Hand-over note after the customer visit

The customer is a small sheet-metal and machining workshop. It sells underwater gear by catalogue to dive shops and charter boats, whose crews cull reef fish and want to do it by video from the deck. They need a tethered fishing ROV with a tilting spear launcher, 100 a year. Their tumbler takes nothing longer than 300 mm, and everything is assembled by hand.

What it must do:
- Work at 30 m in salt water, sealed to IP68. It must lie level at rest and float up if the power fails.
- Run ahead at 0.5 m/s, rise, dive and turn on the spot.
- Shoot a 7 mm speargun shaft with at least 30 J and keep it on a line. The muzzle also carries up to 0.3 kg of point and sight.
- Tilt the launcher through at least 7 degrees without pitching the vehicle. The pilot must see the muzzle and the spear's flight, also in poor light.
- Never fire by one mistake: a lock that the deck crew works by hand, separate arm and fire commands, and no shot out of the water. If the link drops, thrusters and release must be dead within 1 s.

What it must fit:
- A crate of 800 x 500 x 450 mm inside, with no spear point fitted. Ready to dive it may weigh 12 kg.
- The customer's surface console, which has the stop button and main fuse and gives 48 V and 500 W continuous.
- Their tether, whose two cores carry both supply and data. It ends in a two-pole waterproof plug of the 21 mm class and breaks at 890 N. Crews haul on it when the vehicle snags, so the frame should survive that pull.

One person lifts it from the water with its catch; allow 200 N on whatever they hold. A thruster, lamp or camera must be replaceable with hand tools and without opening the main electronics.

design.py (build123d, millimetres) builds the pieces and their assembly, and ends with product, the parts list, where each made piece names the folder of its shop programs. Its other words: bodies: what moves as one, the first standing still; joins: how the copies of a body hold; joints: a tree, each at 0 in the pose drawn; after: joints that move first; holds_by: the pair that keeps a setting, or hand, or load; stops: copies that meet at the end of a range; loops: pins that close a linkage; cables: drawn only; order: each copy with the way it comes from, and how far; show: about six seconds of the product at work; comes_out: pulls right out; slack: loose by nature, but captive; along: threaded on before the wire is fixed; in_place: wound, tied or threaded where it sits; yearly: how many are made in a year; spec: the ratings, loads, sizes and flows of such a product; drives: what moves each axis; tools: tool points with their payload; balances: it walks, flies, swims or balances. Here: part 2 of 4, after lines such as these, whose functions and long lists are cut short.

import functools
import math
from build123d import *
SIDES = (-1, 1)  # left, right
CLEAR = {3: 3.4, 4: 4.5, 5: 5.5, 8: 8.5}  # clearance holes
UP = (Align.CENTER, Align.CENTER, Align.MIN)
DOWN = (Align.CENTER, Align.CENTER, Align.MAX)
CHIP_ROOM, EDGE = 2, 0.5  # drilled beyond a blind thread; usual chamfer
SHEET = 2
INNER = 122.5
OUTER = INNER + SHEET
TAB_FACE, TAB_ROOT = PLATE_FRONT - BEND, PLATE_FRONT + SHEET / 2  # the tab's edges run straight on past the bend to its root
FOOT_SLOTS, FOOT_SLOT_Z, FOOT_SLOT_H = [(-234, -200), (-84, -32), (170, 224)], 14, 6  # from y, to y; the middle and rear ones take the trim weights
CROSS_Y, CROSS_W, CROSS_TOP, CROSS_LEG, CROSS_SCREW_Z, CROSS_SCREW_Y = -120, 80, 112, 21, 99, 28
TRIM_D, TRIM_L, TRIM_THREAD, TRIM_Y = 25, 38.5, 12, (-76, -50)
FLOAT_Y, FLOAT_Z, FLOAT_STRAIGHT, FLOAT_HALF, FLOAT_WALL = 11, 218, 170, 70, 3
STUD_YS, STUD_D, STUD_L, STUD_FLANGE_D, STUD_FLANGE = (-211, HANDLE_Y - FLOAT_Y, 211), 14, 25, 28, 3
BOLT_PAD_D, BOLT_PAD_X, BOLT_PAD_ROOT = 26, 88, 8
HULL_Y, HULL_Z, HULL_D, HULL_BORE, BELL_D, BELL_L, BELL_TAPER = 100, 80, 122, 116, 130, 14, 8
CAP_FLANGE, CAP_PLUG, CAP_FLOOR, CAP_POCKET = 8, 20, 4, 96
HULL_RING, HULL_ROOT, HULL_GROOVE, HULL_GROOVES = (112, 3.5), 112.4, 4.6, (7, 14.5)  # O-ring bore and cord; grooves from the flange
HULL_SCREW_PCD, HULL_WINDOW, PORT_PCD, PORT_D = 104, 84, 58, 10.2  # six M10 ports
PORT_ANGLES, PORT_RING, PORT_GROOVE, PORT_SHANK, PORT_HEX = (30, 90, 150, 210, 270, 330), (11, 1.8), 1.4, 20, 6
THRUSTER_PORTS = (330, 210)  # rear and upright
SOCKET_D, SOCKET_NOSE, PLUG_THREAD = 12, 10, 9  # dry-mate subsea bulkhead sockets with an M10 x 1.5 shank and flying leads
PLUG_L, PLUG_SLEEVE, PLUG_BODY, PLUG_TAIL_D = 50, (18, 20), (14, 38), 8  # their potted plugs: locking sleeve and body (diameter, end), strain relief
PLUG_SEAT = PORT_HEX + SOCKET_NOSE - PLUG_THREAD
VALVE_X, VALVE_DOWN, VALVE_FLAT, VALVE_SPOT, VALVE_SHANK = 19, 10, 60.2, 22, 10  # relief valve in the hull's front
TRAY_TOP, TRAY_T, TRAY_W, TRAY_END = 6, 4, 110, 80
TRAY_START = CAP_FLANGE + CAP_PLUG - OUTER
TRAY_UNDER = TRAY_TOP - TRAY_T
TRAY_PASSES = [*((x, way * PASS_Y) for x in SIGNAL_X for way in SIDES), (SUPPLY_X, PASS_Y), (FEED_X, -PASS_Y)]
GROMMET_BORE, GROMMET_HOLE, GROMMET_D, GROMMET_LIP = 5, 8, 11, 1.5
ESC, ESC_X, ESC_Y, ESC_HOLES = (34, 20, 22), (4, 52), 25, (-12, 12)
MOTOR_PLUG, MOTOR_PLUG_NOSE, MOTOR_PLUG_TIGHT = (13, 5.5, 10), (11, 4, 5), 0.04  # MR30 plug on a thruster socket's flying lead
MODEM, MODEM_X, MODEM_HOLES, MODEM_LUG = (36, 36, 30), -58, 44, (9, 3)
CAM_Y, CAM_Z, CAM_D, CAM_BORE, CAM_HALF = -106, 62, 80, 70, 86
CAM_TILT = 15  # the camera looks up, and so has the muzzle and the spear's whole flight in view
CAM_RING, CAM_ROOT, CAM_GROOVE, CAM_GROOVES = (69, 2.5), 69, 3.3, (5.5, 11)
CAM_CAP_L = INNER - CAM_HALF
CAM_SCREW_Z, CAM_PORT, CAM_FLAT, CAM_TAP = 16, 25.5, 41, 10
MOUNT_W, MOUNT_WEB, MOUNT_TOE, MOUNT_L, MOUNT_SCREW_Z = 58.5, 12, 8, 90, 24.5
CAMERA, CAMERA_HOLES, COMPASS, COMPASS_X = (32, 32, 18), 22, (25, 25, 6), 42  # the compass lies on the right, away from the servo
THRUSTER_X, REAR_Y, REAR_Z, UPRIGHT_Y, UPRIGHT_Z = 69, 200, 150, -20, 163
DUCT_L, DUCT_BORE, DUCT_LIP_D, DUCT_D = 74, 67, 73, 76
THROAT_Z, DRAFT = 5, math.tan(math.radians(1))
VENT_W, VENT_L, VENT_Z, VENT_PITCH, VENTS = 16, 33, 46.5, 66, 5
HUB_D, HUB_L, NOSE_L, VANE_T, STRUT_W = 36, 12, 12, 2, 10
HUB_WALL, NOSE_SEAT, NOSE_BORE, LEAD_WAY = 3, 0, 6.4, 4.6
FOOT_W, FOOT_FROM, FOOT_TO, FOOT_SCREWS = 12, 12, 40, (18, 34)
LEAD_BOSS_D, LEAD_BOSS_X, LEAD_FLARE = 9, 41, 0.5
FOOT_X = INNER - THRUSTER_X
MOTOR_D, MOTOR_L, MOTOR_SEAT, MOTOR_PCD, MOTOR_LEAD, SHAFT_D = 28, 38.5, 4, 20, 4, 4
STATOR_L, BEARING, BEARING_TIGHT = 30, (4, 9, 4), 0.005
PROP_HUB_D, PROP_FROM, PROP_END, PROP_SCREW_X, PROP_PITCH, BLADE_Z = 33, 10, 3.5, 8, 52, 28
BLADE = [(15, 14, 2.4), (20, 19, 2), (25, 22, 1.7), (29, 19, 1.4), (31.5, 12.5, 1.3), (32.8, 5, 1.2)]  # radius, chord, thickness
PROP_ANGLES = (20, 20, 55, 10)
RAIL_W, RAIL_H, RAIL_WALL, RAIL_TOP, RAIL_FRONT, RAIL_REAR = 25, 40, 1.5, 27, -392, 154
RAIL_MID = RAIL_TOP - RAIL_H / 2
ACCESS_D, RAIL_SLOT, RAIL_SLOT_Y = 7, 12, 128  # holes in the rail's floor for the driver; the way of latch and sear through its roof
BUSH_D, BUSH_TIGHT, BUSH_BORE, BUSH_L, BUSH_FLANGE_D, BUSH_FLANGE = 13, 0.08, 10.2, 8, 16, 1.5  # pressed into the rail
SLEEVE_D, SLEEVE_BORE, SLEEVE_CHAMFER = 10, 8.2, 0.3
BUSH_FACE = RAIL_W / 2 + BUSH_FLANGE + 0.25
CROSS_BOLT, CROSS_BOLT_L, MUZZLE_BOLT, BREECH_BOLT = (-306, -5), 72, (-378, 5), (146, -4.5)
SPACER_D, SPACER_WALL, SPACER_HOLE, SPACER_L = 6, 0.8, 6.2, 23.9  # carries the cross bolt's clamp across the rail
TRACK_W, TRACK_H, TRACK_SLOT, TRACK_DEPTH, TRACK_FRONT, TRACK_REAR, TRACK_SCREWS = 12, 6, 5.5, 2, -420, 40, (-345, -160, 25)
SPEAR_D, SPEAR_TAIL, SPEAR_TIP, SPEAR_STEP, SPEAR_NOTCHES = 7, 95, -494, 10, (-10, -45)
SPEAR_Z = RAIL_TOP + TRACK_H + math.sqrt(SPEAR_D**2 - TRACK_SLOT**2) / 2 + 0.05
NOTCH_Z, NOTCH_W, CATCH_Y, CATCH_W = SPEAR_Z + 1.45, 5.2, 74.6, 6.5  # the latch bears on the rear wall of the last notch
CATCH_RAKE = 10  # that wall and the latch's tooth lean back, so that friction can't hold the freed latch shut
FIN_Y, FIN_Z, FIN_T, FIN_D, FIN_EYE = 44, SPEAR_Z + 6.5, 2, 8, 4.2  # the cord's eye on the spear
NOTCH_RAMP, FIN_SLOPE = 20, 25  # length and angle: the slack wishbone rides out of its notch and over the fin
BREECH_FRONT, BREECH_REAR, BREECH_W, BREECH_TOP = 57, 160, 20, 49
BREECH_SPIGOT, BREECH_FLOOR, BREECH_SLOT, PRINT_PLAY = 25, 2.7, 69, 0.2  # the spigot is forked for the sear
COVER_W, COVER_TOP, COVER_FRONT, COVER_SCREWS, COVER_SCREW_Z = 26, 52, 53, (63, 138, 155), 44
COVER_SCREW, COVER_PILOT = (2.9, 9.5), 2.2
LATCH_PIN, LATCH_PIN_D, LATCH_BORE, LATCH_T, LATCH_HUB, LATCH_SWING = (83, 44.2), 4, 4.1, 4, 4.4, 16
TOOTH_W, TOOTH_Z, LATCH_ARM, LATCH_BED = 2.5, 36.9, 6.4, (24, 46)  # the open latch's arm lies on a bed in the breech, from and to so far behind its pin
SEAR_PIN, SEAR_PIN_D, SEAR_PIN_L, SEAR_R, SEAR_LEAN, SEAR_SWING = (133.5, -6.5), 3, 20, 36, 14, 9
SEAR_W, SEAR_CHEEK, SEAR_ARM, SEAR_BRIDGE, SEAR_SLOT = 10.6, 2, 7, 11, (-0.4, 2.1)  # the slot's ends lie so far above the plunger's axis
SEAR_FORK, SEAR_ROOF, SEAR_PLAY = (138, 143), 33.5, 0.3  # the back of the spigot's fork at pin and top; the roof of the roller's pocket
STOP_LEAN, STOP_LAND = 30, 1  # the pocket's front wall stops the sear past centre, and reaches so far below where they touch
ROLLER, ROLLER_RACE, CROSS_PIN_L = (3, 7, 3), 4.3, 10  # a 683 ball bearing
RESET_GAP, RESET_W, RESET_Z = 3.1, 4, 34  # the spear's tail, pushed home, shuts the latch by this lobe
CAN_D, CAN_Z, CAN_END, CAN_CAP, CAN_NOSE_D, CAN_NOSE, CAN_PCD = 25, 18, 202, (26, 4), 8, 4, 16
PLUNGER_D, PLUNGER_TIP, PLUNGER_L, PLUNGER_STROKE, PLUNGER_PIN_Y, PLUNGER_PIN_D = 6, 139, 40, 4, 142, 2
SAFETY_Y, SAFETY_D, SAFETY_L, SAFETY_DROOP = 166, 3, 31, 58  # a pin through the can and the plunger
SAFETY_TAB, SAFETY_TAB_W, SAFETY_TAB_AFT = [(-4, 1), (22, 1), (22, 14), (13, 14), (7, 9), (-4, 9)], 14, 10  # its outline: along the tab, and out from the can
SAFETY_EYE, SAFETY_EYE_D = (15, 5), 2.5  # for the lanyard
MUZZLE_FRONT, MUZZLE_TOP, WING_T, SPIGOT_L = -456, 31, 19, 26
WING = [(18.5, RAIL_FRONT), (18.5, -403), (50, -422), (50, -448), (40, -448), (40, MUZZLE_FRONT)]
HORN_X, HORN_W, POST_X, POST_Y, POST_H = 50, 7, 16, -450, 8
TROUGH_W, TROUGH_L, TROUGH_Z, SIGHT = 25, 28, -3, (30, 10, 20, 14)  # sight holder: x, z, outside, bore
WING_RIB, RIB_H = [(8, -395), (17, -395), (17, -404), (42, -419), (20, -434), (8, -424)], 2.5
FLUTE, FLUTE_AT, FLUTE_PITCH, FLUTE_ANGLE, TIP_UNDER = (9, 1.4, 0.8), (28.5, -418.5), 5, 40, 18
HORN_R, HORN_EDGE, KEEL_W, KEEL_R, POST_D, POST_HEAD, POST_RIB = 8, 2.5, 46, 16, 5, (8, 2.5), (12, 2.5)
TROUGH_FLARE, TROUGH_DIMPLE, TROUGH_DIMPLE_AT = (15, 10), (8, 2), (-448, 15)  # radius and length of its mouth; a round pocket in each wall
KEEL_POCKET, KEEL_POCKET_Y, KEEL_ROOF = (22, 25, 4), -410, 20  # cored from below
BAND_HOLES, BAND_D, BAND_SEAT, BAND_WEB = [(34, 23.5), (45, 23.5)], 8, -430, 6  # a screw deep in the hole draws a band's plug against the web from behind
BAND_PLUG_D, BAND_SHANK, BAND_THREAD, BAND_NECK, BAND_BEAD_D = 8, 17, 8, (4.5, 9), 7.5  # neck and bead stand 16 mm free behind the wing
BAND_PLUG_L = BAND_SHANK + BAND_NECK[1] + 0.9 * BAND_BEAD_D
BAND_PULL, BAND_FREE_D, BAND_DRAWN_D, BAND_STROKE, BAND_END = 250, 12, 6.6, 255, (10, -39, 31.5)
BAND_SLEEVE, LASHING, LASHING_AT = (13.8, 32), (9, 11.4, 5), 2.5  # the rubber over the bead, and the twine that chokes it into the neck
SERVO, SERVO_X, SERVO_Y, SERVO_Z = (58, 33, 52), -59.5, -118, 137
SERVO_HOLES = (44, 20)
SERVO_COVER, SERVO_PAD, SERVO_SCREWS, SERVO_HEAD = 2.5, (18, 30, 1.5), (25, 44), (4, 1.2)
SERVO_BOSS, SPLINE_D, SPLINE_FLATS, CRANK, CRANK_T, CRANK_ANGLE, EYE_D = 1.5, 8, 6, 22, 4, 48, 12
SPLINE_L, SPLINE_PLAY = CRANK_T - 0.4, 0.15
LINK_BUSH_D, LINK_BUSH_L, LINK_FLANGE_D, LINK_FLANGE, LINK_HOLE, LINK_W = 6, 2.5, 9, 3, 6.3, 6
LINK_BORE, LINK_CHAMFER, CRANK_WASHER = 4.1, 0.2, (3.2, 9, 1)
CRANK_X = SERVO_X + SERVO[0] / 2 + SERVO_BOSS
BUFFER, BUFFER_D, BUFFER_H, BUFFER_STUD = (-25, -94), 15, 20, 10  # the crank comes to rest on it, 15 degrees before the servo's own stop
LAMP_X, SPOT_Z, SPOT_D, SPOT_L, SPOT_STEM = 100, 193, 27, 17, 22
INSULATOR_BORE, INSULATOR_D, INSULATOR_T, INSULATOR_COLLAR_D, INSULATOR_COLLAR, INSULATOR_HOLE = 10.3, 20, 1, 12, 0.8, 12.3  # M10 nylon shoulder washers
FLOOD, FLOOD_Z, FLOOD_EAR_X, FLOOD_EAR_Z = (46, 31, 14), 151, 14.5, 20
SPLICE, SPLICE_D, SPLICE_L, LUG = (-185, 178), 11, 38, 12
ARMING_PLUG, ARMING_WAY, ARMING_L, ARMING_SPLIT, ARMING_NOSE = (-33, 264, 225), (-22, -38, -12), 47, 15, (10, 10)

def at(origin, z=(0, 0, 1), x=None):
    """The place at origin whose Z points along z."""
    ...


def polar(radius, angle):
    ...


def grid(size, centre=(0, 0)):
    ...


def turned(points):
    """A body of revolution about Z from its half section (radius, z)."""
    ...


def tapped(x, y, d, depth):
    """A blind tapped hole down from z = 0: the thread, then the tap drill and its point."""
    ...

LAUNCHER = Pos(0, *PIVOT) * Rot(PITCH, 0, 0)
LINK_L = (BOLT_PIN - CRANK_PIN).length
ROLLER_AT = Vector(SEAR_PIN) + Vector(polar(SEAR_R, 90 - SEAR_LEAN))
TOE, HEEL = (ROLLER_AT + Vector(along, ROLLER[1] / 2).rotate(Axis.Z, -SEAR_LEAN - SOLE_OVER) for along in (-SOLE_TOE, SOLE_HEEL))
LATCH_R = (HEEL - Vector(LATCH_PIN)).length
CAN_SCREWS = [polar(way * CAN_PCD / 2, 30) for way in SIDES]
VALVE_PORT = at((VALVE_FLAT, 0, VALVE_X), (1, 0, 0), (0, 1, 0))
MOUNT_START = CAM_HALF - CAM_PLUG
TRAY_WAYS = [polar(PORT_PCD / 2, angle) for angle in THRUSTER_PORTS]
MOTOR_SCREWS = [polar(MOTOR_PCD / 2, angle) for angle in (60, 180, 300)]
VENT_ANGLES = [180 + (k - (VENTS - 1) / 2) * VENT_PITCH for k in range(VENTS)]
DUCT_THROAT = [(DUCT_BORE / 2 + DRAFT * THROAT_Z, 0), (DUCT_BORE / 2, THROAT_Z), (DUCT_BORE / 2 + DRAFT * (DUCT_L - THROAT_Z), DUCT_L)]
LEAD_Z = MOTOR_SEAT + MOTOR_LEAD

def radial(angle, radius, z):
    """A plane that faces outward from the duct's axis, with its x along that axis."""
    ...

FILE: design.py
def make_duct():
    """Moulded: the halves part at the bulge outside and at the throat inside; slides form the vents and the foot."""
    lip, bulge, seat = DUCT_LIP_D / 2, (DUCT_D / 2, DUCT_L / 2), MOTOR_D / 2 + 0.2
    with BuildPart() as duct:
        with BuildSketch(Plane.XZ) as wall:
            with BuildLine():
                SagittaArc((lip, 0), bulge, -0.25)
                SagittaArc(bulge, (lip, DUCT_L), -0.25)
                Polyline((lip, 0), *DUCT_THROAT, (lip, DUCT_L))
            make_face()
            fillet(wall.vertices().group_by(Axis.Y)[0] + wall.vertices().group_by(Axis.Y)[-1], 0.7)
        revolve(axis=Axis.Z)
        for angle in VENT_ANGLES:
            slant = math.tan(math.radians((angle + 45) % 90 - 45))  # one flank follows the vent's slide
            for out in (-5, 1.5):
                with BuildSketch(radial(angle, DUCT_D / 2 - 1 + out, VENT_Z)):
                    with Locations((0, out * slant / 2)):
                        SlotCenterToCenter(VENT_L - VENT_W, VENT_W + out * (abs(slant) + 0.1))
            loft(ruled=True, mode=Mode.SUBTRACT)
        # hollow pointed hub with the motor's seat and three screw bosses
        with BuildSketch(Plane.XZ):
            Polygon(
                (0, -NOSE_L), (1, -NOSE_L), (HUB_D / 2 - 0.2, 2), (HUB_D / 2, THROAT_Z), (HUB_D / 2 - 0.3, HUB_L), (seat + 0.7, HUB_L), (seat + 0.1, HUB_L - 0.6),
                (seat, MOTOR_SEAT), (seat - 1, MOTOR_SEAT), (seat - 1.2, 1.5), (1, HUB_WALL - NOSE_L), (0, HUB_WALL - NOSE_L), align=None,
            )
        revolve(axis=Axis.Z)
        with BuildPart():
            with Locations(*((x, y, MOTOR_SEAT) for x, y in MOTOR_SCREWS)):
                Cone(NOSE_BORE / 2 + 1.7, NOSE_BORE / 2 + 1.5, NOSE_L, align=DOWN)
            with Locations((0, 0, 1 - NOSE_L)):
                Cone(1, HUB_D / 2 + 1, NOSE_L + MOTOR_SEAT, align=UP, mode=Mode.INTERSECT)
        with Locations(*((x, y, NOSE_SEAT) for x, y in MOTOR_SCREWS)):
            Cylinder(CLEAR[3] / 2, MOTOR_SEAT - NOSE_SEAT, align=UP, mode=Mode.SUBTRACT)
            Cone(NOSE_BORE / 2 + 0.2, NOSE_BORE / 2, NOSE_L, align=DOWN, mode=Mode.SUBTRACT)
        # three vanes, and the strut in whose channel the lead lies
        for angle, width in ((60, VANE_T), (180, VANE_T), (300, VANE_T), (0, STRUT_W)):
            with BuildSketch(radial(angle, HUB_D / 2 - 2, THROAT_Z)) as vane:
                half = [(-2.5, width / 2 - 0.3), (0, width / 2), (HUB_L - THROAT_Z - 0.5, width / 2 - 0.3)]
                Polygon(*((z, -y) for z, y in half), *half[::-1], align=None)
                fillet(vane.vertices().group_by(Axis.X)[0], width / 5)
            extrude(amount=(DUCT_BORE - HUB_D) / 2 + 3)
        channel = [(-LEAD_WAY / 2 - 0.2, -LEAD_WAY / 2 - 0.2), (MOTOR_LEAD + 1, -LEAD_WAY / 2 - 0.4)]
        with BuildSketch(radial(0, seat - 2, LEAD_Z)) as way:
            Polygon(*channel, *((z, -y) for z, y in channel[::-1]), align=None)
            fillet(way.vertices().group_by(Axis.X)[0], 1.5)
        extrude(amount=DUCT_BORE / 2 - seat, mode=Mode.SUBTRACT)
        # foot, cored from its face, and the boss at which the lead leaves
        face = radial(0, FOOT_X, (FOOT_FROM + FOOT_TO) / 2)
        with BuildSketch(face):
            RectangleRounded(FOOT_TO - FOOT_FROM, FOOT_W, 5)
        extrude(amount=DUCT_BORE / 2 + 1.5 - FOOT_X, taper=-1)
        with Locations(at((LEAD_BOSS_X, 0, LEAD_Z), (1, 0, 0))):
            Cone(LEAD_BOSS_D / 2 + 0.2, LEAD_BOSS_D / 2, LEAD_BOSS_X - DUCT_BORE / 2 - 1.5, align=DOWN)
            Cone(LEAD_WAY / 2, LEAD_WAY / 2 + LEAD_FLARE, LEAD_BOSS_X - DUCT_D / 2, align=DOWN, mode=Mode.SUBTRACT)
            Cylinder(LEAD_WAY / 2, LEAD_BOSS_X - DUCT_BORE / 2 + 3, align=DOWN, mode=Mode.SUBTRACT)
        with BuildSketch(face):
            RectangleRounded(6, FOOT_W - 5, 1.5)
        extrude(amount=DUCT_D / 2 - FOOT_X, taper=1, mode=Mode.SUBTRACT)
        with Locations(*(at((FOOT_X, 0, z), (1, 0, 0)) for z in FOOT_SCREWS)):
            Hole(5 / 2, 6.5)  # the stated hole of the M4 heat-set insert, whose knurl is not drawn
            Cone(2.1, 2.4, FOOT_X - DUCT_D / 2, align=DOWN, mode=Mode.SUBTRACT)
    return duct.part


@functools.cache
def make_right_propeller():
    """Four blades on a cup that fits over the motor's bell."""
    with BuildPart() as blade:
        for radius, chord, thickness in BLADE:
            with BuildSketch(Plane.YZ.offset(radius)):
                with Locations((0, BLADE_Z)):
                    SlotOverall(chord, thickness, rotation=math.degrees(math.atan(PROP_PITCH / (2 * math.pi * radius))))
        loft()
    with BuildPart() as propeller:
        with Locations((0, 0, PROP_FROM)):
            Cylinder(PROP_HUB_D / 2, MOTOR_L + PROP_END - PROP_FROM, align=UP)
        fillet(propeller.edges().group_by(Axis.Z)[-1], 3)
        with PolarLocations(0, 4):
            add(blade.part)
        Cylinder(MOTOR_D / 2 + 0.25, MOTOR_L, align=UP, mode=Mode.SUBTRACT)
        with Locations((0, 0, PROP_FROM)):
            Cone(MOTOR_D / 2 + 0.75, MOTOR_D / 2 + 0.25, 0.5, align=UP, mode=Mode.SUBTRACT)
        Hole(SHAFT_D / 2 + 0.15)
        with GridLocations(2 * PROP_SCREW_X, 0, 2, 1):
            Hole(CLEAR[3] / 2)
    return propeller.part


def make_left_propeller():
    right = make_right_propeller()
    with BuildPart() as propeller:
        mirror(right, Plane.XZ)
    return propeller.part


def make_stator():
    """Potted, with the seats of both bearings."""
    seat, width = (BEARING[1] - BEARING_TIGHT) / 2, BEARING[2]
    body = turned([
        (seat, 0), (MOTOR_D / 2, 0), (MOTOR_D / 2, 8), (6, 8), (6, 10), (11.2, 10), (11.2, STATOR_L), (seat, STATOR_L),
        (seat, STATOR_L - width), (seat - 0.7, STATOR_L - width), (seat - 0.7, width), (seat, width),
    ])
    with BuildPart() as stator:
        add(body)
        with Locations(*MOTOR_SCREWS):
            Hole(3 / 2, 6.5)
    return stator.part


def make_rotor():
    """The magnet bell with its shaft, grooved for the clip."""
    shaft = (SHAFT_D + BEARING_TIGHT) / 2
    body = turned([
        (0, -2), (shaft - 0.3, -2), (shaft, -1.7), (shaft, -0.65), (1.6, -0.65), (1.6, 0), (shaft, 0), (shaft, STATOR_L + 0.05), (2.7, STATOR_L + 0.05), (2.7, STATOR_L + 1.5),
        (11.6, STATOR_L + 1.5), (11.6, 9), (MOTOR_D / 2, 9), (MOTOR_D / 2, MOTOR_L), (shaft, MOTOR_L), (shaft, MOTOR_L + 3), (0, MOTOR_L + 3),
    ])
    with BuildPart() as rotor:
        add(body)
        with Locations(*((way * PROP_SCREW_X, 0, MOTOR_L) for way in SIDES)):
            Hole(3 / 2, 6)
    return rotor.part


# ---------------------------------------------------------------- launcher
def make_rail():
    with BuildPart() as rail:
        with BuildSketch(Plane.XZ.offset(-RAIL_REAR)):
            with Locations((0, RAIL_MID)):
                RectangleRounded(RAIL_W, RAIL_H, RAIL_WALL)
                Rectangle(RAIL_W - 2 * RAIL_WALL, RAIL_H - 2 * RAIL_WALL, mode=Mode.SUBTRACT)
        extrude(amount=RAIL_REAR - RAIL_FRONT)
        for place, d in (((0, 0), BUSH_D), *((bolt, CLEAR[4]) for bolt in (CROSS_BOLT, MUZZLE_BOLT, BREECH_BOLT))):
            with Locations(at((0, *place), (1, 0, 0))):
                Hole(d / 2, RAIL_W)
        with Locations(at((RAIL_W / 2, *CROSS_BOLT), (1, 0, 0))):
            Hole(SPACER_HOLE / 2, RAIL_WALL)
        with Locations(*((0, y, RAIL_MID) for y in TRACK_SCREWS)):
            Cylinder(CLEAR[3] / 2, RAIL_H, align=UP, mode=Mode.SUBTRACT)
            Cylinder(ACCESS_D / 2, RAIL_H, align=DOWN, mode=Mode.SUBTRACT)
        with BuildSketch(Plane((0, RAIL_REAR, RAIL_TOP))):
            SlotOverall(2 * (RAIL_REAR - RAIL_SLOT_Y), RAIL_SLOT, rotation=90)
        extrude(amount=-RAIL_WALL, mode=Mode.SUBTRACT)
    return rail.part


def make_rail_spacer():
    return make_ring(SPACER_D - 2 * SPACER_WALL, SPACER_D, SPACER_L)


def make_track():
    """The spear lies on the edges of its slot."""
    with BuildPart() as track:
        with BuildSketch(Plane.XZ.offset(-TRACK_REAR)):
            Rectangle(TRACK_W, TRACK_H, align=(Align.CENTER, Align.MIN))
            with Locations((0, TRACK_H)):
                Rectangle(TRACK_SLOT, 2 * TRACK_DEPTH, mode=Mode.SUBTRACT)
        extrude(amount=TRACK_REAR - TRACK_FRONT)
        with Locations(*((0, y) for y in TRACK_SCREWS)):
            Hole(3 / 2, TRACK_H)  # M3
    return track.part


BAND_SEATS = [at((way * BAND_HOLES[0][0], BAND_SEAT + BAND_WEB, BAND_HOLES[0][1]), (0, -1, 0)) for way in SIDES]


def make_muzzle_block():
    wing_z, front = MUZZLE_TOP - WING_T / 2, Plane.XZ.offset(-MUZZLE_FRONT)
    sight_x, sight_z, sight_d, sight_bore = SIGHT
    with BuildPart() as block:
        with BuildSketch(Plane.XY.offset(MUZZLE_TOP)):
            Polygon(*WING[::-1], *((-x, y) for x, y in WING), align=None)
        extrude(amount=-WING_T)
        # hooked tips, hollow underneath, and a fluted rib along each wing's back edge
        for way in SIDES:
            with Locations((way * (WING[-1][0] + HORN_X) / 2, MUZZLE_FRONT, TIP_UNDER)):
                Box(HORN_X - WING[-1][0], RAIL_FRONT - MUZZLE_FRONT, WING_T, align=(Align.CENTER, Align.MIN, Align.MAX), mode=Mode.SUBTRACT)
            with BuildPart() as horn:
                with BuildSketch(Plane.YZ.offset(way * HORN_X)):
                    with Locations(((WING[2][1] + MUZZLE_FRONT) / 2 + 1, wing_z)):
                        RectangleRounded(WING[2][1] - MUZZLE_FRONT + 1, WING_T + 1, HORN_R)
                extrude(amount=way * HORN_W)
                fillet(horn.faces().sort_by(Axis((0, 0, 0), (way, 0, 0)))[-1].edges(), HORN_EDGE)
            with BuildSketch(Plane.XY.offset(MUZZLE_TOP)):
                Polygon(*((way * x, y) for x, y in WING_RIB), align=None)
            extrude(amount=RIB_H, dir=(0, 0, 1))
            with BuildSketch(Plane((way * FLUTE_AT[0], FLUTE_AT[1], MUZZLE_TOP + RIB_H), (*polar(1, way * FLUTE_ANGLE), 0), (0, 0, 1))):
                with GridLocations(0, FLUTE_PITCH, 1, 3):
                    SlotOverall(*FLUTE[:2])
            extrude(amount=FLUTE[2])
        # keel, sight holder and the spigot that goes into the rail
        with BuildSketch(Plane.XZ.offset(-RAIL_FRONT)):
            with Locations((0, RAIL_MID - 2)):
                RectangleRounded(2 * WING[0][0] - 4, RAIL_H - 2, 5)
        with BuildSketch(front):
            with Locations((0, RAIL_MID + 3)):
                RectangleRounded(KEEL_W, RAIL_H - 6, KEEL_R)
        loft()
        with BuildSketch(front):
            with Locations((sight_x, sight_z)):
                Circle(sight_d / 2)
        extrude(amount=-TROUGH_L)
        with BuildPart() as spigot:
            with BuildSketch(Plane.XZ.offset(-RAIL_FRONT)):
                with Locations((0, RAIL_MID)):
                    RectangleRounded(RAIL_W - 2 * RAIL_WALL - 0.4, RAIL_H - 2 * RAIL_WALL - 0.4, 2)
            extrude(amount=-SPIGOT_L)
            chamfer(spigot.edges().group_by(Axis.Y)[-1], 1)
        with BuildSketch(front):
            with Locations((0, TROUGH_Z + RAIL_H)):
                SlotOverall(2 * RAIL_H, TROUGH_W, rotation=90)
            with Locations((sight_x, sight_z)):
                Circle(sight_bore / 2)
        extrude(amount=-TROUGH_L - 1, mode=Mode.SUBTRACT)
        with Locations(at((0, MUZZLE_FRONT, TROUGH_Z + TROUGH_W / 2), (0, 1, 0), (1, 0, 0))):
            Cone(TROUGH_FLARE[0], TROUGH_W / 2, TROUGH_FLARE[1], 180, align=(Align.CENTER, Align.MIN, Align.MIN), mode=Mode.SUBTRACT)
        with Locations(at((0, *TROUGH_DIMPLE_AT), (1, 0, 0))):
            Cylinder(TROUGH_DIMPLE[0] / 2, TROUGH_W + 2 * TROUGH_DIMPLE[1], mode=Mode.SUBTRACT)
        # band holes: the screw's head from the front, the plug's seat from behind
        with BuildSketch(front):
            with Locations(*((way * x, z) for x, z in BAND_HOLES for way in SIDES)):
                Circle(BAND_D / 2)
        extrude(amount=MUZZLE_FRONT - BAND_SEAT, mode=Mode.SUBTRACT)
        with BuildSketch(front):
            with Locations(*((way * x, z) for x, z in BAND_HOLES for way in SIDES)):
                Circle(CLEAR[4] / 2)
            with Locations((0, RAIL_TOP - 0.3)):
                Rectangle(TRACK_W + 1, RAIL_H, align=(Align.CENTER, Align.MIN))
        extrude(amount=MUZZLE_FRONT - RAIL_FRONT, mode=Mode.SUBTRACT)
        with Locations(*BAND_SEATS):
            Cylinder(BAND_PLUG_D / 2 + PRINT_PLAY, BAND_SHANK, align=DOWN, mode=Mode.SUBTRACT)
        with BuildSketch(Plane((0, KEEL_POCKET_Y, KEEL_ROOF))):
            RectangleRounded(*KEEL_POCKET)
        extrude(amount=-RAIL_H, mode=Mode.SUBTRACT)
        with Locations(*((way * POST_X, POST_Y, MUZZLE_TOP) for way in SIDES)):
            Cylinder(POST_D / 2, POST_H, align=UP)
            with Locations((0, 0, POST_H)):
                Cylinder(POST_HEAD[0] / 2, POST_HEAD[1], align=DOWN)
        with BuildSketch(*(Plane((way * POST_X, POST_Y, MUZZLE_TOP), (0, 1, 0), (1, 0, 0)) for way in SIDES)):
            Polygon((0, 0), (POST_RIB[0], 0), (0, POST_H - POST_HEAD[1]), align=None)
        extrude(amount=POST_RIB[1] / 2, both=True)
        with Locations(at((0, *MUZZLE_BOLT), (1, 0, 0))):
            Hole(CLEAR[4] / 2, RAIL_W)
    return block.part


def make_breech_cover():
    with BuildPart() as cover:
        with Locations((0, COVER_FRONT, RAIL_TOP)):
            Box(COVER_W, BREECH_REAR - COVER_FRONT, COVER_TOP - RAIL_TOP, align=(Align.CENTER, Align.MIN, Align.MIN))
        fillet(cover.edges().group_by(Axis.Z)[-1], 1)
        with Locations((0, BREECH_FRONT - 0.5, RAIL_TOP)):
            Box(BREECH_W + 0.4, BREECH_REAR, BREECH_TOP + 0.3 - RAIL_TOP, align=(Align.CENTER, Align.MIN, Align.MIN), mode=Mode.SUBTRACT)
        with BuildSketch(Plane.XZ.offset(-COVER_FRONT)):
            with Locations((0, RAIL_TOP)):
                RectangleRounded(TRACK_W + 2, 2 * (SPEAR_Z + SPEAR_D - RAIL_TOP), 3)
        extrude(amount=COVER_FRONT - BREECH_FRONT, mode=Mode.SUBTRACT)
        with Locations(*(at((-COVER_W / 2, y, COVER_SCREW_Z), (-1, 0, 0)) for y in COVER_SCREWS)):
            Hole(CLEAR[3] / 2, 4)
    return cover.part


def make_pivot_bush():
    with BuildPart() as bush:
        Cylinder(BUSH_FLANGE_D / 2, BUSH_FLANGE, align=UP)
        Cylinder((BUSH_D + BUSH_TIGHT) / 2, BUSH_L, align=DOWN)
        chamfer(bush.edges().group_by(Axis.Z)[0], EDGE)
        Hole(BUSH_BORE / 2)
    return bush.part


def make_pivot_sleeve():
    """The nuts clamp it on the threaded rod, and the bushes turn on it."""
    with BuildPart() as sleeve:
        Cylinder(SLEEVE_D / 2, 2 * BUSH_FACE)
        chamfer(sleeve.edges().filter_by(GeomType.CIRCLE), SLEEVE_CHAMFER)
        Hole(SLEEVE_BORE / 2)
    return sleeve.part

def make_breech():
    """Holds the spear's tail, the latch and the sear. Its flange puts the bands' pull on the rail's end and carries the solenoid."""
    rail_floor, bore = RAIL_TOP - RAIL_H, SPEAR_D / 2 + PRINT_PLAY
    with BuildPart() as breech:
        with Locations((0, BREECH_FRONT, RAIL_TOP)):
            Box(BREECH_W, BREECH_REAR - BREECH_FRONT, BREECH_TOP - RAIL_TOP, align=(Align.CENTER, Align.MIN, Align.MIN))
        with BuildSketch(Plane.XZ.offset(-BREECH_REAR)):
            with Locations((0, RAIL_MID)):
                RectangleRounded(RAIL_W, RAIL_H, RAIL_WALL)
            with Locations((0, CAN_Z)):
                Circle(CAN_NOSE_D / 2 + PRINT_PLAY, mode=Mode.SUBTRACT)
                with Locations(*CAN_SCREWS):
                    Circle(CLEAR[3] / 2, mode=Mode.SUBTRACT)
        extrude(amount=BREECH_REAR - RAIL_REAR)
        # the latch's slot, which ends in an arc about its pin and leaves its bed standing
        with BuildSketch(Plane.YZ):
            with Locations(LATCH_PIN):
                Circle(LATCH_R + 3 * PRINT_PLAY)
            split(bisect_by=Plane.YZ.offset(BREECH_SLOT))
            with Locations(Pos(LATCH_PIN) * Rot(0, 0, -LATCH_SWING) * Pos(LATCH_BED[0], LATCH_HUB - LATCH_ARM)):
                Rectangle(LATCH_BED[1] - LATCH_BED[0], BREECH_TOP - RAIL_TOP, align=(Align.MIN, Align.MAX), mode=Mode.SUBTRACT)
        extrude(amount=LATCH_T / 2 + 1.5 * PRINT_PLAY, both=True, mode=Mode.SUBTRACT)
        with BuildPart() as spigot:
            with Locations((0, RAIL_REAR, BREECH_FLOOR)):
                Box(RAIL_W - 2 * (RAIL_WALL + PRINT_PLAY), BREECH_SPIGOT, BREECH_FLOOR - rail_floor - RAIL_WALL - PRINT_PLAY, align=(Align.CENTER, Align.MAX, Align.MAX))
            chamfer(spigot.edges().group_by(Axis.Y)[0], 1)
        # the sear's fork in the spigot, and the pocket for its roller; the sear goes in under its stop
        with BuildSketch(Plane.YZ):
            front = RAIL_REAR - BREECH_SPIGOT
            Polygon((front, rail_floor), (SEAR_FORK[0], rail_floor), (SEAR_FORK[0], SEAR_PIN[1]), (SEAR_FORK[1], BREECH_FLOOR), (front, BREECH_FLOOR), align=None)
            stop_y, stop_z, _ = ROLLER_AT + Vector(-SEAR_ARM / 2, -STOP_LAND).rotate(Axis.Z, -STOP_LEAN)
            stop_top = (stop_y + (SEAR_ROOF - stop_z) * math.tan(math.radians(STOP_LEAN)), SEAR_ROOF)
            Polygon((front, RAIL_TOP), (RAIL_REAR, RAIL_TOP), (RAIL_REAR, SEAR_ROOF), stop_top, (stop_y, stop_z), (front, stop_z), align=None)
        extrude(amount=SEAR_W / 2 + SEAR_PLAY, both=True, mode=Mode.SUBTRACT)
        with Locations(at((0, BREECH_FRONT, SPEAR_Z), (0, 1, 0))):
            Cylinder(bore, SPEAR_TAIL + RESET_GAP + EDGE - BREECH_FRONT, align=UP, mode=Mode.SUBTRACT)
            Cone(bore + EDGE, bore, EDGE, align=UP, mode=Mode.SUBTRACT)
        for place, d in ((BREECH_BOLT, CLEAR[4]), (LATCH_PIN, LATCH_PIN_D + PRINT_PLAY), (SEAR_PIN, SEAR_PIN_D + PRINT_PLAY)):
            with Locations(at((0, *place), (1, 0, 0))):
                Hole(d / 2, RAIL_W)
        with Locations(*(at((0, y, COVER_SCREW_Z), (1, 0, 0)) for y in COVER_SCREWS)):
            Hole(COVER_PILOT / 2, BREECH_W)
    return breech.part


def on_catch(z):
    """The point (y, z) on the raked face at which the latch's tooth holds the spear."""
    return CATCH_Y + (z - NOTCH_Z) * math.tan(math.radians(CATCH_RAKE)), z


def latch_sketch():
    """In (y, z): tooth, hub, reset lobe, arm and foot. The foot's back is an arc about the pin, and keeps the roller aside while the latch is open."""
    y, z = LATCH_PIN
    top, low, under, lobe = z + LATCH_HUB, z - LATCH_HUB, z + LATCH_HUB - LATCH_ARM, SPEAR_TAIL + RESET_GAP
    back = (y + math.sqrt(LATCH_R**2 - LATCH_HUB**2), top)
    with BuildSketch() as latch:
        with BuildLine():
            Polyline(
                HEEL, TOE, (TOE.X, under), (lobe + 1.5 * RESET_W, under), (lobe + RESET_W, RESET_Z), (lobe, RESET_Z), (lobe, under),
                (y + 2 * LATCH_HUB, under), (y + LATCH_HUB / 2, low), on_catch(low), on_catch(TOOTH_Z), (CATCH_Y - TOOTH_W, TOOTH_Z),
                (CATCH_Y - TOOTH_W - 1, under), (y - LATCH_HUB / 2, top), back,
            )
            RadiusArc(back, HEEL, LATCH_R)
        make_face()
        fillet(latch.vertices().sort_by_distance((TOE.X, under, 0))[0], LATCH_T)
    return latch.sketch


def make_latch():
    flat = latch_sketch()
    with BuildPart() as latch:
        extrude(flat, LATCH_T)
        with Locations(LATCH_PIN):
            Hole(LATCH_BORE / 2)
    return latch.part


def make_sear():
    """A forked prop under the latch's foot. The plunger's pin runs in its slots and swings the roller out from under the sole."""
    knee, gap = Vector(PLUNGER_PIN_Y, CAN_Z), SEAR_W - 2 * SEAR_CHEEK
    with BuildPart() as sear:
        with BuildSketch(Plane.YZ):
            for end in (Vector(SEAR_PIN), ROLLER_AT):
                SlotCenterPoint((knee + end) / 2, end, SEAR_ARM)
            with Locations(knee + Vector(0, sum(SEAR_SLOT) / 2)):
                SlotCenterToCenter(SEAR_SLOT[1] - SEAR_SLOT[0], PLUNGER_PIN_D + PRINT_PLAY, rotation=90, mode=Mode.SUBTRACT)
        extrude(amount=SEAR_W / 2, both=True)
        with Locations((0, PLUNGER_PIN_Y, SEAR_BRIDGE)):
            Box(gap, SEAR_R, SEAR_R, align=UP, mode=Mode.SUBTRACT)
        # two bosses meet the roller's inner ring
        with Locations(*(at((way * gap / 2, ROLLER_AT.X, ROLLER_AT.Y), (-way, 0, 0)) for way in SIDES)):
            Cone(ROLLER[1] / 2 - EDGE, ROLLER_RACE / 2 + PRINT_PLAY, (gap - ROLLER[2] - PRINT_PLAY) / 2, align=UP)
        for (y, z, _), d in ((Vector(SEAR_PIN), SEAR_PIN_D + PRINT_PLAY), (ROLLER_AT, ROLLER[0] + PRINT_PLAY / 2)):
            with Locations(at((0, y, z), (1, 0, 0))):
                Hole(d / 2, SEAR_W)
    return sear.part


def make_solenoid():
    """Along Z from its mounting face. The coil is potted and the plunger runs wet, so that the depth puts no force on it."""
    length = CAN_END - CAN_CAP[1] - BREECH_REAR
    with BuildPart() as can:
        Cylinder(CAN_D / 2, length, align=UP)
        Cylinder(CAN_NOSE_D / 2, CAN_NOSE, align=DOWN)
        with Locations((0, 0, PLUNGER_TIP + PLUNGER_L + PLUNGER_STROKE - BREECH_REAR)):
            Cylinder(PLUNGER_D / 2 + 0.05, length, align=DOWN, mode=Mode.SUBTRACT)
        with Locations(*((x, -z) for x, z in CAN_SCREWS)):
            Cylinder(3 / 2, 6, align=UP, mode=Mode.SUBTRACT)
        with Locations(at((0, 0, SAFETY_Y - BREECH_REAR), (1, 0, 0))):
            Hole(SAFETY_D / 2 + 0.05)
    return can.part


def make_solenoid_cap():
    with BuildPart() as cap:
        Cylinder(CAN_CAP[0] / 2, CAN_CAP[1], align=DOWN)
        fillet(cap.edges().group_by(Axis.Z)[-1], CAN_CAP[1] / 2)
    return cap.part


def make_plunger():
    with BuildPart() as plunger:
        Cylinder(PLUNGER_D / 2, PLUNGER_L, align=UP)
        chamfer(plunger.edges().group_by(Axis.Z)[0], 0.3)
        with Locations(at((0, 0, SAFETY_Y - PLUNGER_TIP), (1, 0, 0))):
            Hole(SAFETY_D / 2 + 0.1)
        with Locations(at((0, 0, PLUNGER_PIN_Y - PLUNGER_TIP), (1, 0, 0))):
            Hole((PLUNGER_PIN_D - BEARING_TIGHT) / 2)
    return plunger.part


def bead_profile(top):
    """A band plug's free stem (radius, z), down from the shank's end at z = top: the neck, the bead's back at 45 degrees, and its tip."""
    neck, bead = BAND_NECK[0] / 2, BAND_BEAD_D / 2
    side, rise = polar(bead, 45)
    tip = top - BAND_PLUG_L + BAND_SHANK
    return [(neck, top), (neck, tip + bead + rise + side - neck), (side, tip + bead + rise), (0, tip)]


def make_band_plug():
    """Down from its seat in the muzzle block. The band goes over the bead and is lashed into the neck."""
    *stem, tip = bead_profile(-BAND_SHANK)
    shank, hole = BAND_PLUG_D / 2, tapped(0, 0, 4, BAND_THREAD)
    with BuildPart() as plug:
        with BuildSketch(Plane.XZ):
            with BuildLine():
                Polyline(tip, (0, 0), (shank - EDGE, 0), (shank, -EDGE), (shank, -BAND_SHANK), *stem)
                RadiusArc(stem[-1], tip, BAND_BEAD_D / 2)
            make_face()
        revolve(axis=Axis.Z)
        add(hole, mode=Mode.SUBTRACT)
    return plug.part


def make_band_end():
    """A drawn band's end as it lies on its plug."""
    (swell, length), waist, choked = BAND_SLEEVE, LASHING[0], LASHING_AT + LASHING[2]
    outline = [(0, 0), (BAND_FREE_D, 0), (BAND_FREE_D, 1), (waist, LASHING_AT), (waist, choked), (swell, BAND_NECK[1] + 2), (swell, BAND_NECK[1] + 6), (BAND_DRAWN_D, length), (0, length)]
    rubber, plug = turned([(d / 2, -BAND_SHANK - along) for d, along in outline]), make_band_plug()
    with BuildPart() as end:
        add(rubber)
        add(plug, mode=Mode.SUBTRACT)
    return end.part


def make_spear():
    """A 7 mm fishing shaft with a threaded step for the point; no point is fitted."""
    above = SPEAR_Z + SPEAR_D / 2 + EDGE
    with BuildPart() as spear:
        with Locations(at((0, SPEAR_TAIL, SPEAR_Z), (0, -1, 0))):
            Cylinder(SPEAR_D / 2, SPEAR_TAIL - SPEAR_TIP - SPEAR_STEP, align=UP)
            Cylinder(2.5, SPEAR_TAIL - SPEAR_TIP, align=UP)
        chamfer(spear.edges().group_by(Axis.Y)[0], 0.6)
        with BuildSketch(Plane.YZ):
            Polygon((CATCH_Y - CATCH_W, above), (CATCH_Y - CATCH_W, NOTCH_Z), on_catch(NOTCH_Z), on_catch(above), align=None)
            with Locations(*((y - NOTCH_W / 2, 0) for y in SPEAR_NOTCHES)):
                Polygon((0, above), (0, NOTCH_Z), (NOTCH_W, NOTCH_Z), (NOTCH_W + NOTCH_RAMP, above), align=None)
        extrude(amount=SPEAR_D / 2, both=True, mode=Mode.SUBTRACT)
        with BuildSketch(Plane.YZ):
            y, z, _ = Vector(FIN_Y, FIN_Z) + Vector(polar(FIN_D / 2, 90 + FIN_SLOPE))
            Polygon((y, z), (y - (z - SPEAR_Z) / math.tan(math.radians(FIN_SLOPE)), SPEAR_Z), (y, SPEAR_Z), align=None)
            with Locations((FIN_Y, FIN_Z)):
                Rectangle(FIN_D, FIN_Z - SPEAR_Z, align=(Align.CENTER, Align.MAX))
                Circle(FIN_D / 2)
                Circle(FIN_EYE / 2, mode=Mode.SUBTRACT)
        extrude(amount=FIN_T / 2, both=True)
    return spear.part


def make_safety():
    """The tab on the safety pin."""
    with BuildPart() as knob:
        with BuildSketch(Plane.XZ.offset(-SAFETY_TAB_AFT)) as wing:
            Polygon(*SAFETY_TAB, align=None)
            fillet(wing.vertices().filter_by(lambda vertex: vertex.Y > 1), 3)
            with Locations(SAFETY_EYE):
                Circle(SAFETY_EYE_D / 2, mode=Mode.SUBTRACT)
        extrude(amount=SAFETY_TAB_W)
        with Locations((0, 0, 0.05)):
            Cylinder(4, 7, align=UP)
    return knob.part


# ---------------------------------------------------------------- tilt drive
def spline_sketch(play):
    with BuildSketch() as spline:
        Circle(SPLINE_D / 2 + play)
        Rectangle(SPLINE_FLATS + 2 * play, 2 * SPLINE_D, mode=Mode.INTERSECT)
    return spline.sketch


def crank_sketch():
    hole = spline_sketch(SPLINE_PLAY)
    with BuildSketch() as crank:
        Circle(SPLINE_D)
        with Locations((CRANK / 2, 0)):
            SlotCenterToCenter(CRANK, EYE_D)
        add(hole, mode=Mode.SUBTRACT)
    return crank.sketch


def make_crank():
    flat = crank_sketch()
    with BuildPart() as crank:
        extrude(flat, CRANK_T)
        with Locations((CRANK, 0)):
            Hole(4 / 2)  # M4
    return crank.part


def push_rod_sketch():
    with BuildSketch() as rod:
        with Locations((LINK_L / 2, 0)):
            Rectangle(LINK_L, LINK_W)
        with Locations((0, 0), (LINK_L, 0)):
            Circle(EYE_D / 2)
        fillet(rod.vertices().filter_by(lambda vertex: abs(vertex.Y) > 1), EYE_D / 2)
        with Locations((0, 0), (LINK_L, 0)):
            Circle(LINK_HOLE / 2, mode=Mode.SUBTRACT)
    return rod.sketch


def make_push_rod():
    flat = push_rod_sketch()
    with BuildPart() as rod:
        extrude(flat, SHEET)
    return rod.part


def make_link_bush():
    with BuildPart() as bush:
        Cylinder(LINK_FLANGE_D / 2, LINK_FLANGE, align=UP)
        Cylinder(LINK_BUSH_D / 2, LINK_FLANGE + LINK_BUSH_L, align=UP)
        chamfer(bush.edges().group_by(Axis.Z)[-1], LINK_CHAMFER)
        Hole(LINK_BORE / 2)
    return bush.part


def make_servo():
    """A case between two screwed end covers; the left one has a pad over the rear bearing."""
    with BuildPart() as case:
        Box(*SERVO, align=UP)
        chamfer(case.edges().filter_by(Axis.X), 1)
        for way in SIDES:
            with BuildSketch(Plane((way * (SERVO[0] / 2 - SERVO_COVER), 0, SERVO[2] / 2), (0, 1, 0), (way, 0, 0))):
                Rectangle(*SERVO[1:])
                RectangleRounded(SERVO[1] - 1, SERVO[2] - 1, 2, mode=Mode.SUBTRACT)
            extrude(amount=-0.5, mode=Mode.SUBTRACT)
        with BuildSketch(Plane((-SERVO[0] / 2, 0, SERVO_Z - CROSS_TOP), (0, 1, 0), (-1, 0, 0))):
            RectangleRounded(*SERVO_PAD[:2], 4)
        extrude(amount=SERVO_PAD[2])
        with Locations(at((SERVO[0] / 2, 0, SERVO_Z - CROSS_TOP), (1, 0, 0))):
            Hole(6.05, 10)
        with Locations(*grid(SERVO_HOLES)):
            Hole(3 / 2, 8)
    return case.part


def make_screw_head(d, height):
    with BuildPart() as head:
        Cylinder(d / 2, height, align=UP)
        fillet(head.edges().group_by(Axis.Z)[-1], height / 2)
        with BuildSketch(Plane.XY.offset(height)):
            RegularPolygon(d / 5, 6, major_radius=False)
        extrude(amount=-0.7 * height, mode=Mode.SUBTRACT)
    return head.part


def make_buffer():
    return turned([(0, -BUFFER_STUD), (2, -BUFFER_STUD), (2, 0), (BUFFER_D / 2, 0), (BUFFER_D / 2, BUFFER_H - EDGE), (BUFFER_D / 2 - EDGE, BUFFER_H), (0, BUFFER_H)])


def make_servo_shaft():
    spline = spline_sketch(0)
    with BuildPart() as shaft:
        Cylinder(6, SERVO_BOSS + 9.9, align=DOWN)
        extrude(spline, SPLINE_L)
        Hole(3 / 2, 7)
    return shaft.part


# ---------------------------------------------------------------- bought fittings
def make_spot_lamp():
    """Bolt lamp with an M10 stem."""
    return turned([(1.5, -SPOT_STEM), (4.4, -SPOT_STEM), (5, 0.6 - SPOT_STEM), (5, 0), (SPOT_D / 2, 0), (SPOT_D / 2, SPOT_L - 0.5), (SPOT_D / 2 - 0.5, SPOT_L),
                   (11, SPOT_L), (11, SPOT_L - 3), (10, SPOT_L - 3), (4, SPOT_L - 8), (0, SPOT_L - 8), (0, 4 - SPOT_STEM), (1.5, 4 - SPOT_STEM)])


def make_spot_insulator():
    """One on each face of the tab, with their collars in its hole: they part the aluminium lamp, its nut and its wave washer from the stainless frame."""
    with BuildPart() as insulator:
        Cylinder(INSULATOR_D / 2, INSULATOR_T, align=UP)
        Cylinder(INSULATOR_COLLAR_D / 2, INSULATOR_COLLAR, align=DOWN)
        Hole(INSULATOR_BORE / 2)
    return insulator.part


def make_flood_lamp():
    width, height, depth = FLOOD
    with BuildPart() as lamp:
        with BuildSketch():
            RectangleRounded(width, height, 3)
            with Locations(*((way * FLOOD_EAR_X, FLOOD_EAR_Z - 4) for way in SIDES)):
                SlotCenterToCenter(8, 9, rotation=90)
        extrude(amount=depth)
        with BuildSketch(Plane.XY.offset(depth)):
            RectangleRounded(width - 7, height - 6, 1.5)
        extrude(amount=-4, mode=Mode.SUBTRACT)
        with Locations(*((way * FLOOD_EAR_X, FLOOD_EAR_Z, depth) for way in SIDES)):
            CounterBoreHole(CLEAR[3] / 2, 3.2, 2)
    return lamp.part


def make_flood_lens():
    """Fifteen lenses in one pane."""
    with BuildPart() as lens:
        with BuildSketch():
            RectangleRounded(FLOOD[0] - 7, FLOOD[1] - 6, 1.5)
        extrude(amount=2.5)
        with Locations((0, 0, 2.5)):
            with GridLocations(7.4, 7.6, 5, 3):
                Cone(3.3, 1.5, 1.3, align=UP)
    return lens.part


def make_lamp_eye():
    """The flood lamp's unused side eye."""
    with BuildPart() as eye:
        with BuildSketch():
            Rectangle(5, 9, align=(Align.MIN, Align.CENTER))
            with Locations((5, 0)):
                Circle(4.5)
                Circle(1.7, mode=Mode.SUBTRACT)
        extrude(amount=5)
    return eye.part


def make_port_fitting(bore, crown=8, shank=PORT_SHANK, crown_d=13):
    """An M10 fitting with a groove for its face seal: socket, penetrator, vent plug or depth sensor."""
    with BuildPart() as fitting:
        with BuildSketch():
            RegularPolygon(9, 6, major_radius=False)
        extrude(amount=PORT_HEX)
        Cylinder(crown_d / 2, PORT_HEX + crown, align=UP)
        with BuildSketch():
            Circle(PORT_RING[0] / 2 + 1.3 * PORT_RING[1])
            Circle(PORT_RING[0] / 2, mode=Mode.SUBTRACT)
        extrude(amount=PORT_GROOVE, mode=Mode.SUBTRACT)
        Cylinder(5, shank, align=DOWN)
        if bore:
            Hole(bore / 2)
    return fitting.part


def make_hull_plug():
    """Its locking sleeve screws onto a bulkhead socket; its contacts and seal stay undrawn."""
    (sleeve_d, sleeve), (body_d, body) = PLUG_SLEEVE, PLUG_BODY
    shape = turned([(0, 0), (sleeve_d / 2, 0), (sleeve_d / 2, sleeve - 1), (sleeve_d / 2 - 1, sleeve), (body_d / 2, sleeve), (body_d / 2, body), (PLUG_TAIL_D / 2, PLUG_L), (0, PLUG_L)])
    with BuildPart() as plug:
        add(shape)
        with PolarLocations(sleeve_d / 2 + 1, 8):
            Cylinder(1.5, sleeve, align=UP, mode=Mode.SUBTRACT)
        Cylinder(SOCKET_D / 2, PLUG_THREAD, align=UP, mode=Mode.SUBTRACT)
    return plug.part


def make_motor_plug(less=0):
    """Keyed three-pole plug, on the face of its socket at z = 0."""
    with BuildPart() as plug:
        with BuildSketch():
            RectangleRounded(*MOTOR_PLUG[:2], 1)
        extrude(amount=MOTOR_PLUG[2])
        with BuildSketch() as nose:
            Rectangle(*(size - less for size in MOTOR_PLUG_NOSE[:2]))
            chamfer(nose.vertices().group_by(Axis.X)[0], 1)
        extrude(amount=-MOTOR_PLUG_NOSE[2])
    return plug.part


MOTOR_SOCKET = at((ESC[0] / 2, 0, TRAY_UNDER - TRAY_WAYS[0][1]), (1, 0, 0), (0, 1, 0))  # in line with its port


def make_speed_controller():
    case, plug = make_module(ESC, [(x, 0) for x in ESC_HOLES]), make_motor_plug(MOTOR_PLUG_TIGHT)
    with BuildPart() as controller:
        add(case)
        add(MOTOR_SOCKET * plug, mode=Mode.SUBTRACT)
    return controller.part


def make_lugged_sleeve(d, length, screw=3, holes=(0,)):
    """A potted cable joint along X, with a lug that lies on z = 0."""
    reach, boss = (d + LUG) / 2, 1.5 * screw
    with BuildPart() as sleeve:
        with Locations((0, 0, d / 2 + 0.5)):
            Cylinder(d / 2, length, rotation=(0, 90, 0))
        fillet(sleeve.edges().filter_by(GeomType.CIRCLE), 1.5)
        with BuildSketch() as lug:
            Polygon((-boss, 0), (-boss, -reach - boss), (holes[-1] + boss, -reach - boss), (holes[-1] + boss, boss - reach), (boss + 1, 0), align=None)
            fillet(lug.vertices().group_by(Axis.Y)[0], boss - 1)
        extrude(amount=2 * screw)
        with Locations(*((x, -reach) for x in holes)):
            Hole(screw / 2)
    return sleeve.part


def make_tether_plug():
    """Two-pole plug of the 21 mm waterproof class."""
    body = turned([(0, 22), (6, 22), (6, 4), (9, 4), (9, 24), (11.5, 24), (11.5, 45), (10, 45), (10, 74), (8.5, 74), (8.5, 66), (0, 66)])
    with BuildPart() as plug:
        add(body)
        with Locations((-3.5, 0, 66), (3.5, 0, 66)):
            Cylinder(1.25, 6, align=UP)
        with Locations(*((0, way * 11.5, 26) for way in SIDES)):
            Box(23, 2, 11, align=UP, mode=Mode.SUBTRACT)  # spanner flats
    return plug.part


def make_fluted_nut(d, length, bore, closed=0):
    with BuildPart() as nut:
        Cylinder(d / 2, length, align=UP)
        fillet(nut.edges().group_by(Axis.Z)[0], 4 if closed else 1.5)
        with PolarLocations(d / 2 + 1.5, 8, 22.5):
            with Locations((0, 0, 5)):
                Cylinder(2, length, align=UP, mode=Mode.SUBTRACT)
        with Locations((0, 0, closed)):
            Cylinder(bore / 2, length, align=UP, mode=Mode.SUBTRACT)
        Hole(6)
    return nut.part


def fluted(body, start, end):
    """Cuts the grip into a part of the arming connector."""
    with BuildPart() as part:
        add(body)
        with Locations((0, 0, start)):
            with PolarLocations(8, 12):
                Cylinder(1, end - start, align=UP, mode=Mode.SUBTRACT)
    return part.part


def make_arming_socket():
    """Ends both cores of a loop in the solenoid's feed."""
    nose, end = ARMING_NOSE[0] / 2, ARMING_SPLIT + ARMING_NOSE[1]
    return fluted(turned([(0, 0), (5, 0), (7.5, 3), (7.5, 13), (6.5, 13), (6.5, ARMING_SPLIT), (nose, ARMING_SPLIT), (nose, end), (0, end)]), 4, 13)


def make_arming_plug():
    """Bridges the two cores; without it the solenoid is dead."""
    bore, end = ARMING_NOSE[0] / 2 + 0.05, ARMING_SPLIT + ARMING_NOSE[1] + EDGE
    body = turned([(0, end), (bore, end), (bore, ARMING_SPLIT), (7.5, ARMING_SPLIT), (7.5, 33), (6.5, 33), (6.5, 35), (7, 35), (7, ARMING_L - 2), (5, ARMING_L), (0, ARMING_L)])
    return fluted(body, ARMING_SPLIT + 2, 33)


def make_module(size, holes=(), depth=5):
    """A cased module standing on z = 0, tapped M3 from below."""
    with BuildPart() as module:
        Box(*size, align=UP)
        fillet(module.edges().filter_by(Axis.Z), 1.5)
        if holes:
            with Locations(*holes):
                Hole(3 / 2, depth)
    return module.part


def make_modem():
    case = make_module(MODEM)
    with BuildPart() as modem:
        add(case)
        with BuildSketch():
            SlotCenterToCenter(MODEM_HOLES, MODEM_LUG[0])
            with GridLocations(MODEM_HOLES, 0, 2, 1):
                Circle(CLEAR[3] / 2, mode=Mode.SUBTRACT)
        extrude(amount=MODEM_LUG[1])
    return modem.part


def make_camera():
    case = make_module(CAMERA, [(0, way * CAMERA_HOLES / 2) for way in SIDES])
    with BuildPart() as camera:
        add(case)
        with Locations((0, 0, CAMERA[2])):
            Cylinder(7, 16, align=UP)
    return camera.part


def make_ring(bore, d, length):
    return turned([(bore / 2, 0), (d / 2, 0), (d / 2, length), (bore / 2, length)])


def make_disc(d, length):
    return make_ring(0, d, length)


def make_o_ring(bore, cord):
    with BuildPart() as ring:
        Torus((bore + cord) / 2, cord / 2)
    return ring.part


def make_grommet(t, sizes=(GROMMET_BORE, GROMMET_HOLE, GROMMET_D)):
    """For sheet that lies on z = 0."""
    bore, neck, lip = (d / 2 for d in sizes)
    return turned([(bore, -GROMMET_LIP), (lip, -GROMMET_LIP), (lip, 0), (neck, 0), (neck, t), (lip, t), (lip, t + GROMMET_LIP), (bore, t + GROMMET_LIP)])


def make_knot(d):
    with BuildPart() as knot:
        Sphere(d / 2)
        Hole(2)
    return knot.part


def make_screw(d, length, head=None, height=None):
    """Socket screw: ISO 7380 button head, or a cylindrical head of the given size."""
    shank = [(0, -length), (d / 2 - 0.12 * d, -length), (d / 2, 0.12 * d - length), (d / 2, 0)]
    crown = [(head / 2, 0), (head / 2, height - 0.3), (head / 2 - 0.3, height)] if head else [(0.95 * d, 0), (0.95 * d, 0.1 * d), (0.86 * d, 0.23 * d), (0.66 * d, 0.42 * d), (0.4 * d, 0.55 * d)]
    top = crown[-1][1]
    body = turned([*shank, *crown, (0, top)])
    with BuildPart() as screw:
        add(body)
        with BuildSketch(Plane.XY.offset(top)):
            RegularPolygon(0.31 * d, 6, major_radius=False)
        extrude(amount=-0.6 * top, mode=Mode.SUBTRACT)
    return screw.part


def make_tapping_screw(d, length):
    body = turned([(0, -length), (0.1 * d, -length), (d / 2, 0.8 * d - length), (d / 2, 0), (0.95 * d, 0), (0.95 * d, 0.48 * d), (0.64 * d, 0.83 * d), (0, 0.83 * d)])
    with BuildPart() as screw:
        add(body)
        with BuildSketch(Plane.XY.offset(0.83 * d)):
            Rectangle(d, d / 5)
            Rectangle(d / 5, d)
        extrude(amount=-d / 2, mode=Mode.SUBTRACT)
    return screw.part


NUTS = {3: (5.5, 2.4), 4: (7, 3.2), 5: (8, 4.7), 8: (13, 6.8), 10: (16, 5), 14: (21, 12.8)}  # across flats, height
WAVE = 0.5  # a wave washer as it is pressed flat
LOCK_NUT = {3: 4, 4: 5, 5: 6.2, 8: 9.2}


def make_nut(d, lock=False):
    flats, height = NUTS[d]
    with BuildPart() as nut:
        with BuildSketch():
            RegularPolygon(flats / 2, 6, major_radius=False)
        extrude(amount=height)
        if lock:
            with Locations((0, 0, height)):
                Cone(0.47 * flats, 0.4 * flats, LOCK_NUT[d] - height, align=UP)
        Hole(d / 2)
    return nut.part


def make_rod(d, length):
    with BuildPart() as rod:
        Cylinder(d / 2, length, align=DOWN)
    return rod.part


def make_pin(d, length):
    with BuildPart() as pin:
        Cylinder(d / 2, length, align=UP)
        chamfer(pin.edges().filter_by(GeomType.CIRCLE), d / 10)
    return pin.part


def make_clip():
    with BuildPart() as clip:
        with BuildSketch():
            Circle(3.5)
            Circle(1.6, mode=Mode.SUBTRACT)
            Rectangle(4, 2.7, align=(Align.MIN, Align.CENTER), mode=Mode.SUBTRACT)
        extrude(amount=0.6)
    return clip.part


# ---------------------------------------------------------------- places
def outside(points, x=OUTER):
    """On both side plates, pointing outward: the left ones first."""
    return [at((side * x, y, z), (side, 0, 0), (0, 1, 0)) for side in SIDES for y, z in points]


def inside(points, x=INNER):
    return [at((side * x, y, z), (-side, 0, 0), (0, 1, 0)) for side in SIDES for y, z in points]


def across(x, way, place=(0, 0)):
    """On a bolt through the rail."""
    return LAUNCHER * at((x, *place), (way, 0, 0), (0, 1, 0))


FLIP = Rot(180, 0, 0)
HULL = Pos(0, HULL_Y, HULL_Z)
CAMERA_AXIS = Pos(0, CAM_Y, CAM_Z) * Rot(-CAM_TILT, 0, 0)
floats = [Pos(side * (OUTER + STUD_FLANGE), FLOAT_Y, FLOAT_Z) * Rot(0, 90 - 90 * side, 0) for side in SIDES]
trims = outside([(y, FOOT_SLOT_Z) for y in TRIM_Y], INNER)
studs = inside([(FLOAT_Y + y, FLOAT_Z) for y in STUD_YS], OUTER)
vents = [place * at((BOLT_PAD_X, 0, 0), (1, 0, 0)) for place in floats]
thrusters = [at((side * THRUSTER_X, REAR_Y, REAR_Z), (0, 1, 0), (side, 0, 0)) for side in SIDES]
thrusters += [at((side * THRUSTER_X, UPRIGHT_Y, UPRIGHT_Z), (0, 0, -1), (side, 0, 0)) for side in SIDES]
motors = [place * Pos(0, 0, MOTOR_SEAT) for place in thrusters]
rotors = [place * Rot(0, 0, angle) for place, angle in zip(motors, PROP_ANGLES)]
bearings = [place * Pos(0, 0, z) for place in motors for z in (0, STATOR_L - BEARING[2])]
motor_screws = [place * Pos(x, y, NOSE_SEAT) * FLIP for place in thrusters for x, y in MOTOR_SCREWS]
prop_screws = [place * Pos(way * PROP_SCREW_X, 0, MOTOR_L + PROP_END) for place in rotors for way in SIDES]
inserts = [place * at((FOOT_X, 0, z), (1, 0, 0)) for place in thrusters for z in FOOT_SCREWS]
hull_tube = at(HULL.position, (1, 0, 0), (0, *polar(1, 180 + VALVE_DOWN)))
valve = hull_tube * VALVE_PORT
valve_nut = valve * Pos(0, 0, math.sqrt((HULL_BORE / 2) ** 2 - NUTS[10][0] ** 2 / 3) - VALVE_FLAT)  # on its corners
hull_caps = [at((side * OUTER, HULL_Y, HULL_Z), (side, 0, 0), (0, side, 0)) for side in SIDES]
hull_rings = [place * Pos(0, 0, -CAP_FLANGE - z) for place in hull_caps for z in HULL_GROOVES]
camera_caps = outside([(CAM_Y, CAM_Z)], INNER)
camera_rings = [place * Pos(0, 0, -CAM_CAP_L - z) for place in camera_caps for z in CAM_GROOVES]
camera_ports = [place * at((CAM_FLAT, 0, -CAM_PORT), (1, 0, 0), (0, 0, 1)) for place in camera_caps]

def port(side, angle):
    y, z = polar(PORT_PCD / 2, angle)
    return at((side * OUTER, HULL_Y + y, HULL_Z + z), (side, 0, 0), (0, 1, 0))


PORTS = {  # side and angle of each bulkhead socket
    "Thruster": [(side, angle) for angle in THRUSTER_PORTS for side in SIDES], "Lamp": [(side, 150) for side in SIDES],
    "Tether": [(-1, 90)], "Servo": [(-1, 30)], "Camera": [(1, 90)], "Release": [(1, 30)],
}
bulkheads = {use: [port(*place) for place in places] for use, places in PORTS.items()}
plugs = {use: [place * Pos(0, 0, PLUG_SEAT) for place in places] for use, places in bulkheads.items()}
vent_ports = [port(-1, 270), camera_ports[0]]
hull_ports = [port(side, angle) for side in SIDES for angle in PORT_ANGLES]
tray = HULL * Pos(TRAY_START, 0, TRAY_TOP) * FLIP
tray_grommets = [Pos(x, y, TRAY_UNDER) for x, y in TRAY_PASSES]
escs = [HULL * at((x, way * ESC_Y, TRAY_UNDER), (0, 0, -1), (side, 0, 0)) for way in (1, -1) for side, x in zip(SIDES, ESC_X)]
mount = CAMERA_AXIS * at((MOUNT_START, MOUNT_WEB + SHEET, 0), (0, -1, 0), (-1, 0, 0))
on_mount = mount * Pos(MOUNT_START, 0, 0)
crank = at((CRANK_X, SERVO_Y, SERVO_Z), (1, 0, 0), (0, *polar(1, CRANK_ANGLE)))
lamps = [at((side * LAMP_X, TAB_FACE, SPOT_Z), (0, -1, 0), (1, 0, 0)) for side in SIDES]
behind_lamps = [place * Pos(0, 0, -SHEET) * FLIP for place in lamps]
spots = [place * Pos(0, 0, INSULATOR_T) for place in lamps]
floods = [place * Pos(0, FLOOD_Z - SPOT_Z, 0) for place in lamps]
flood_ears = [place * Pos(way * FLOOD_EAR_X, FLOOD_EAR_Z, 0) for place in floods for way in SIDES]
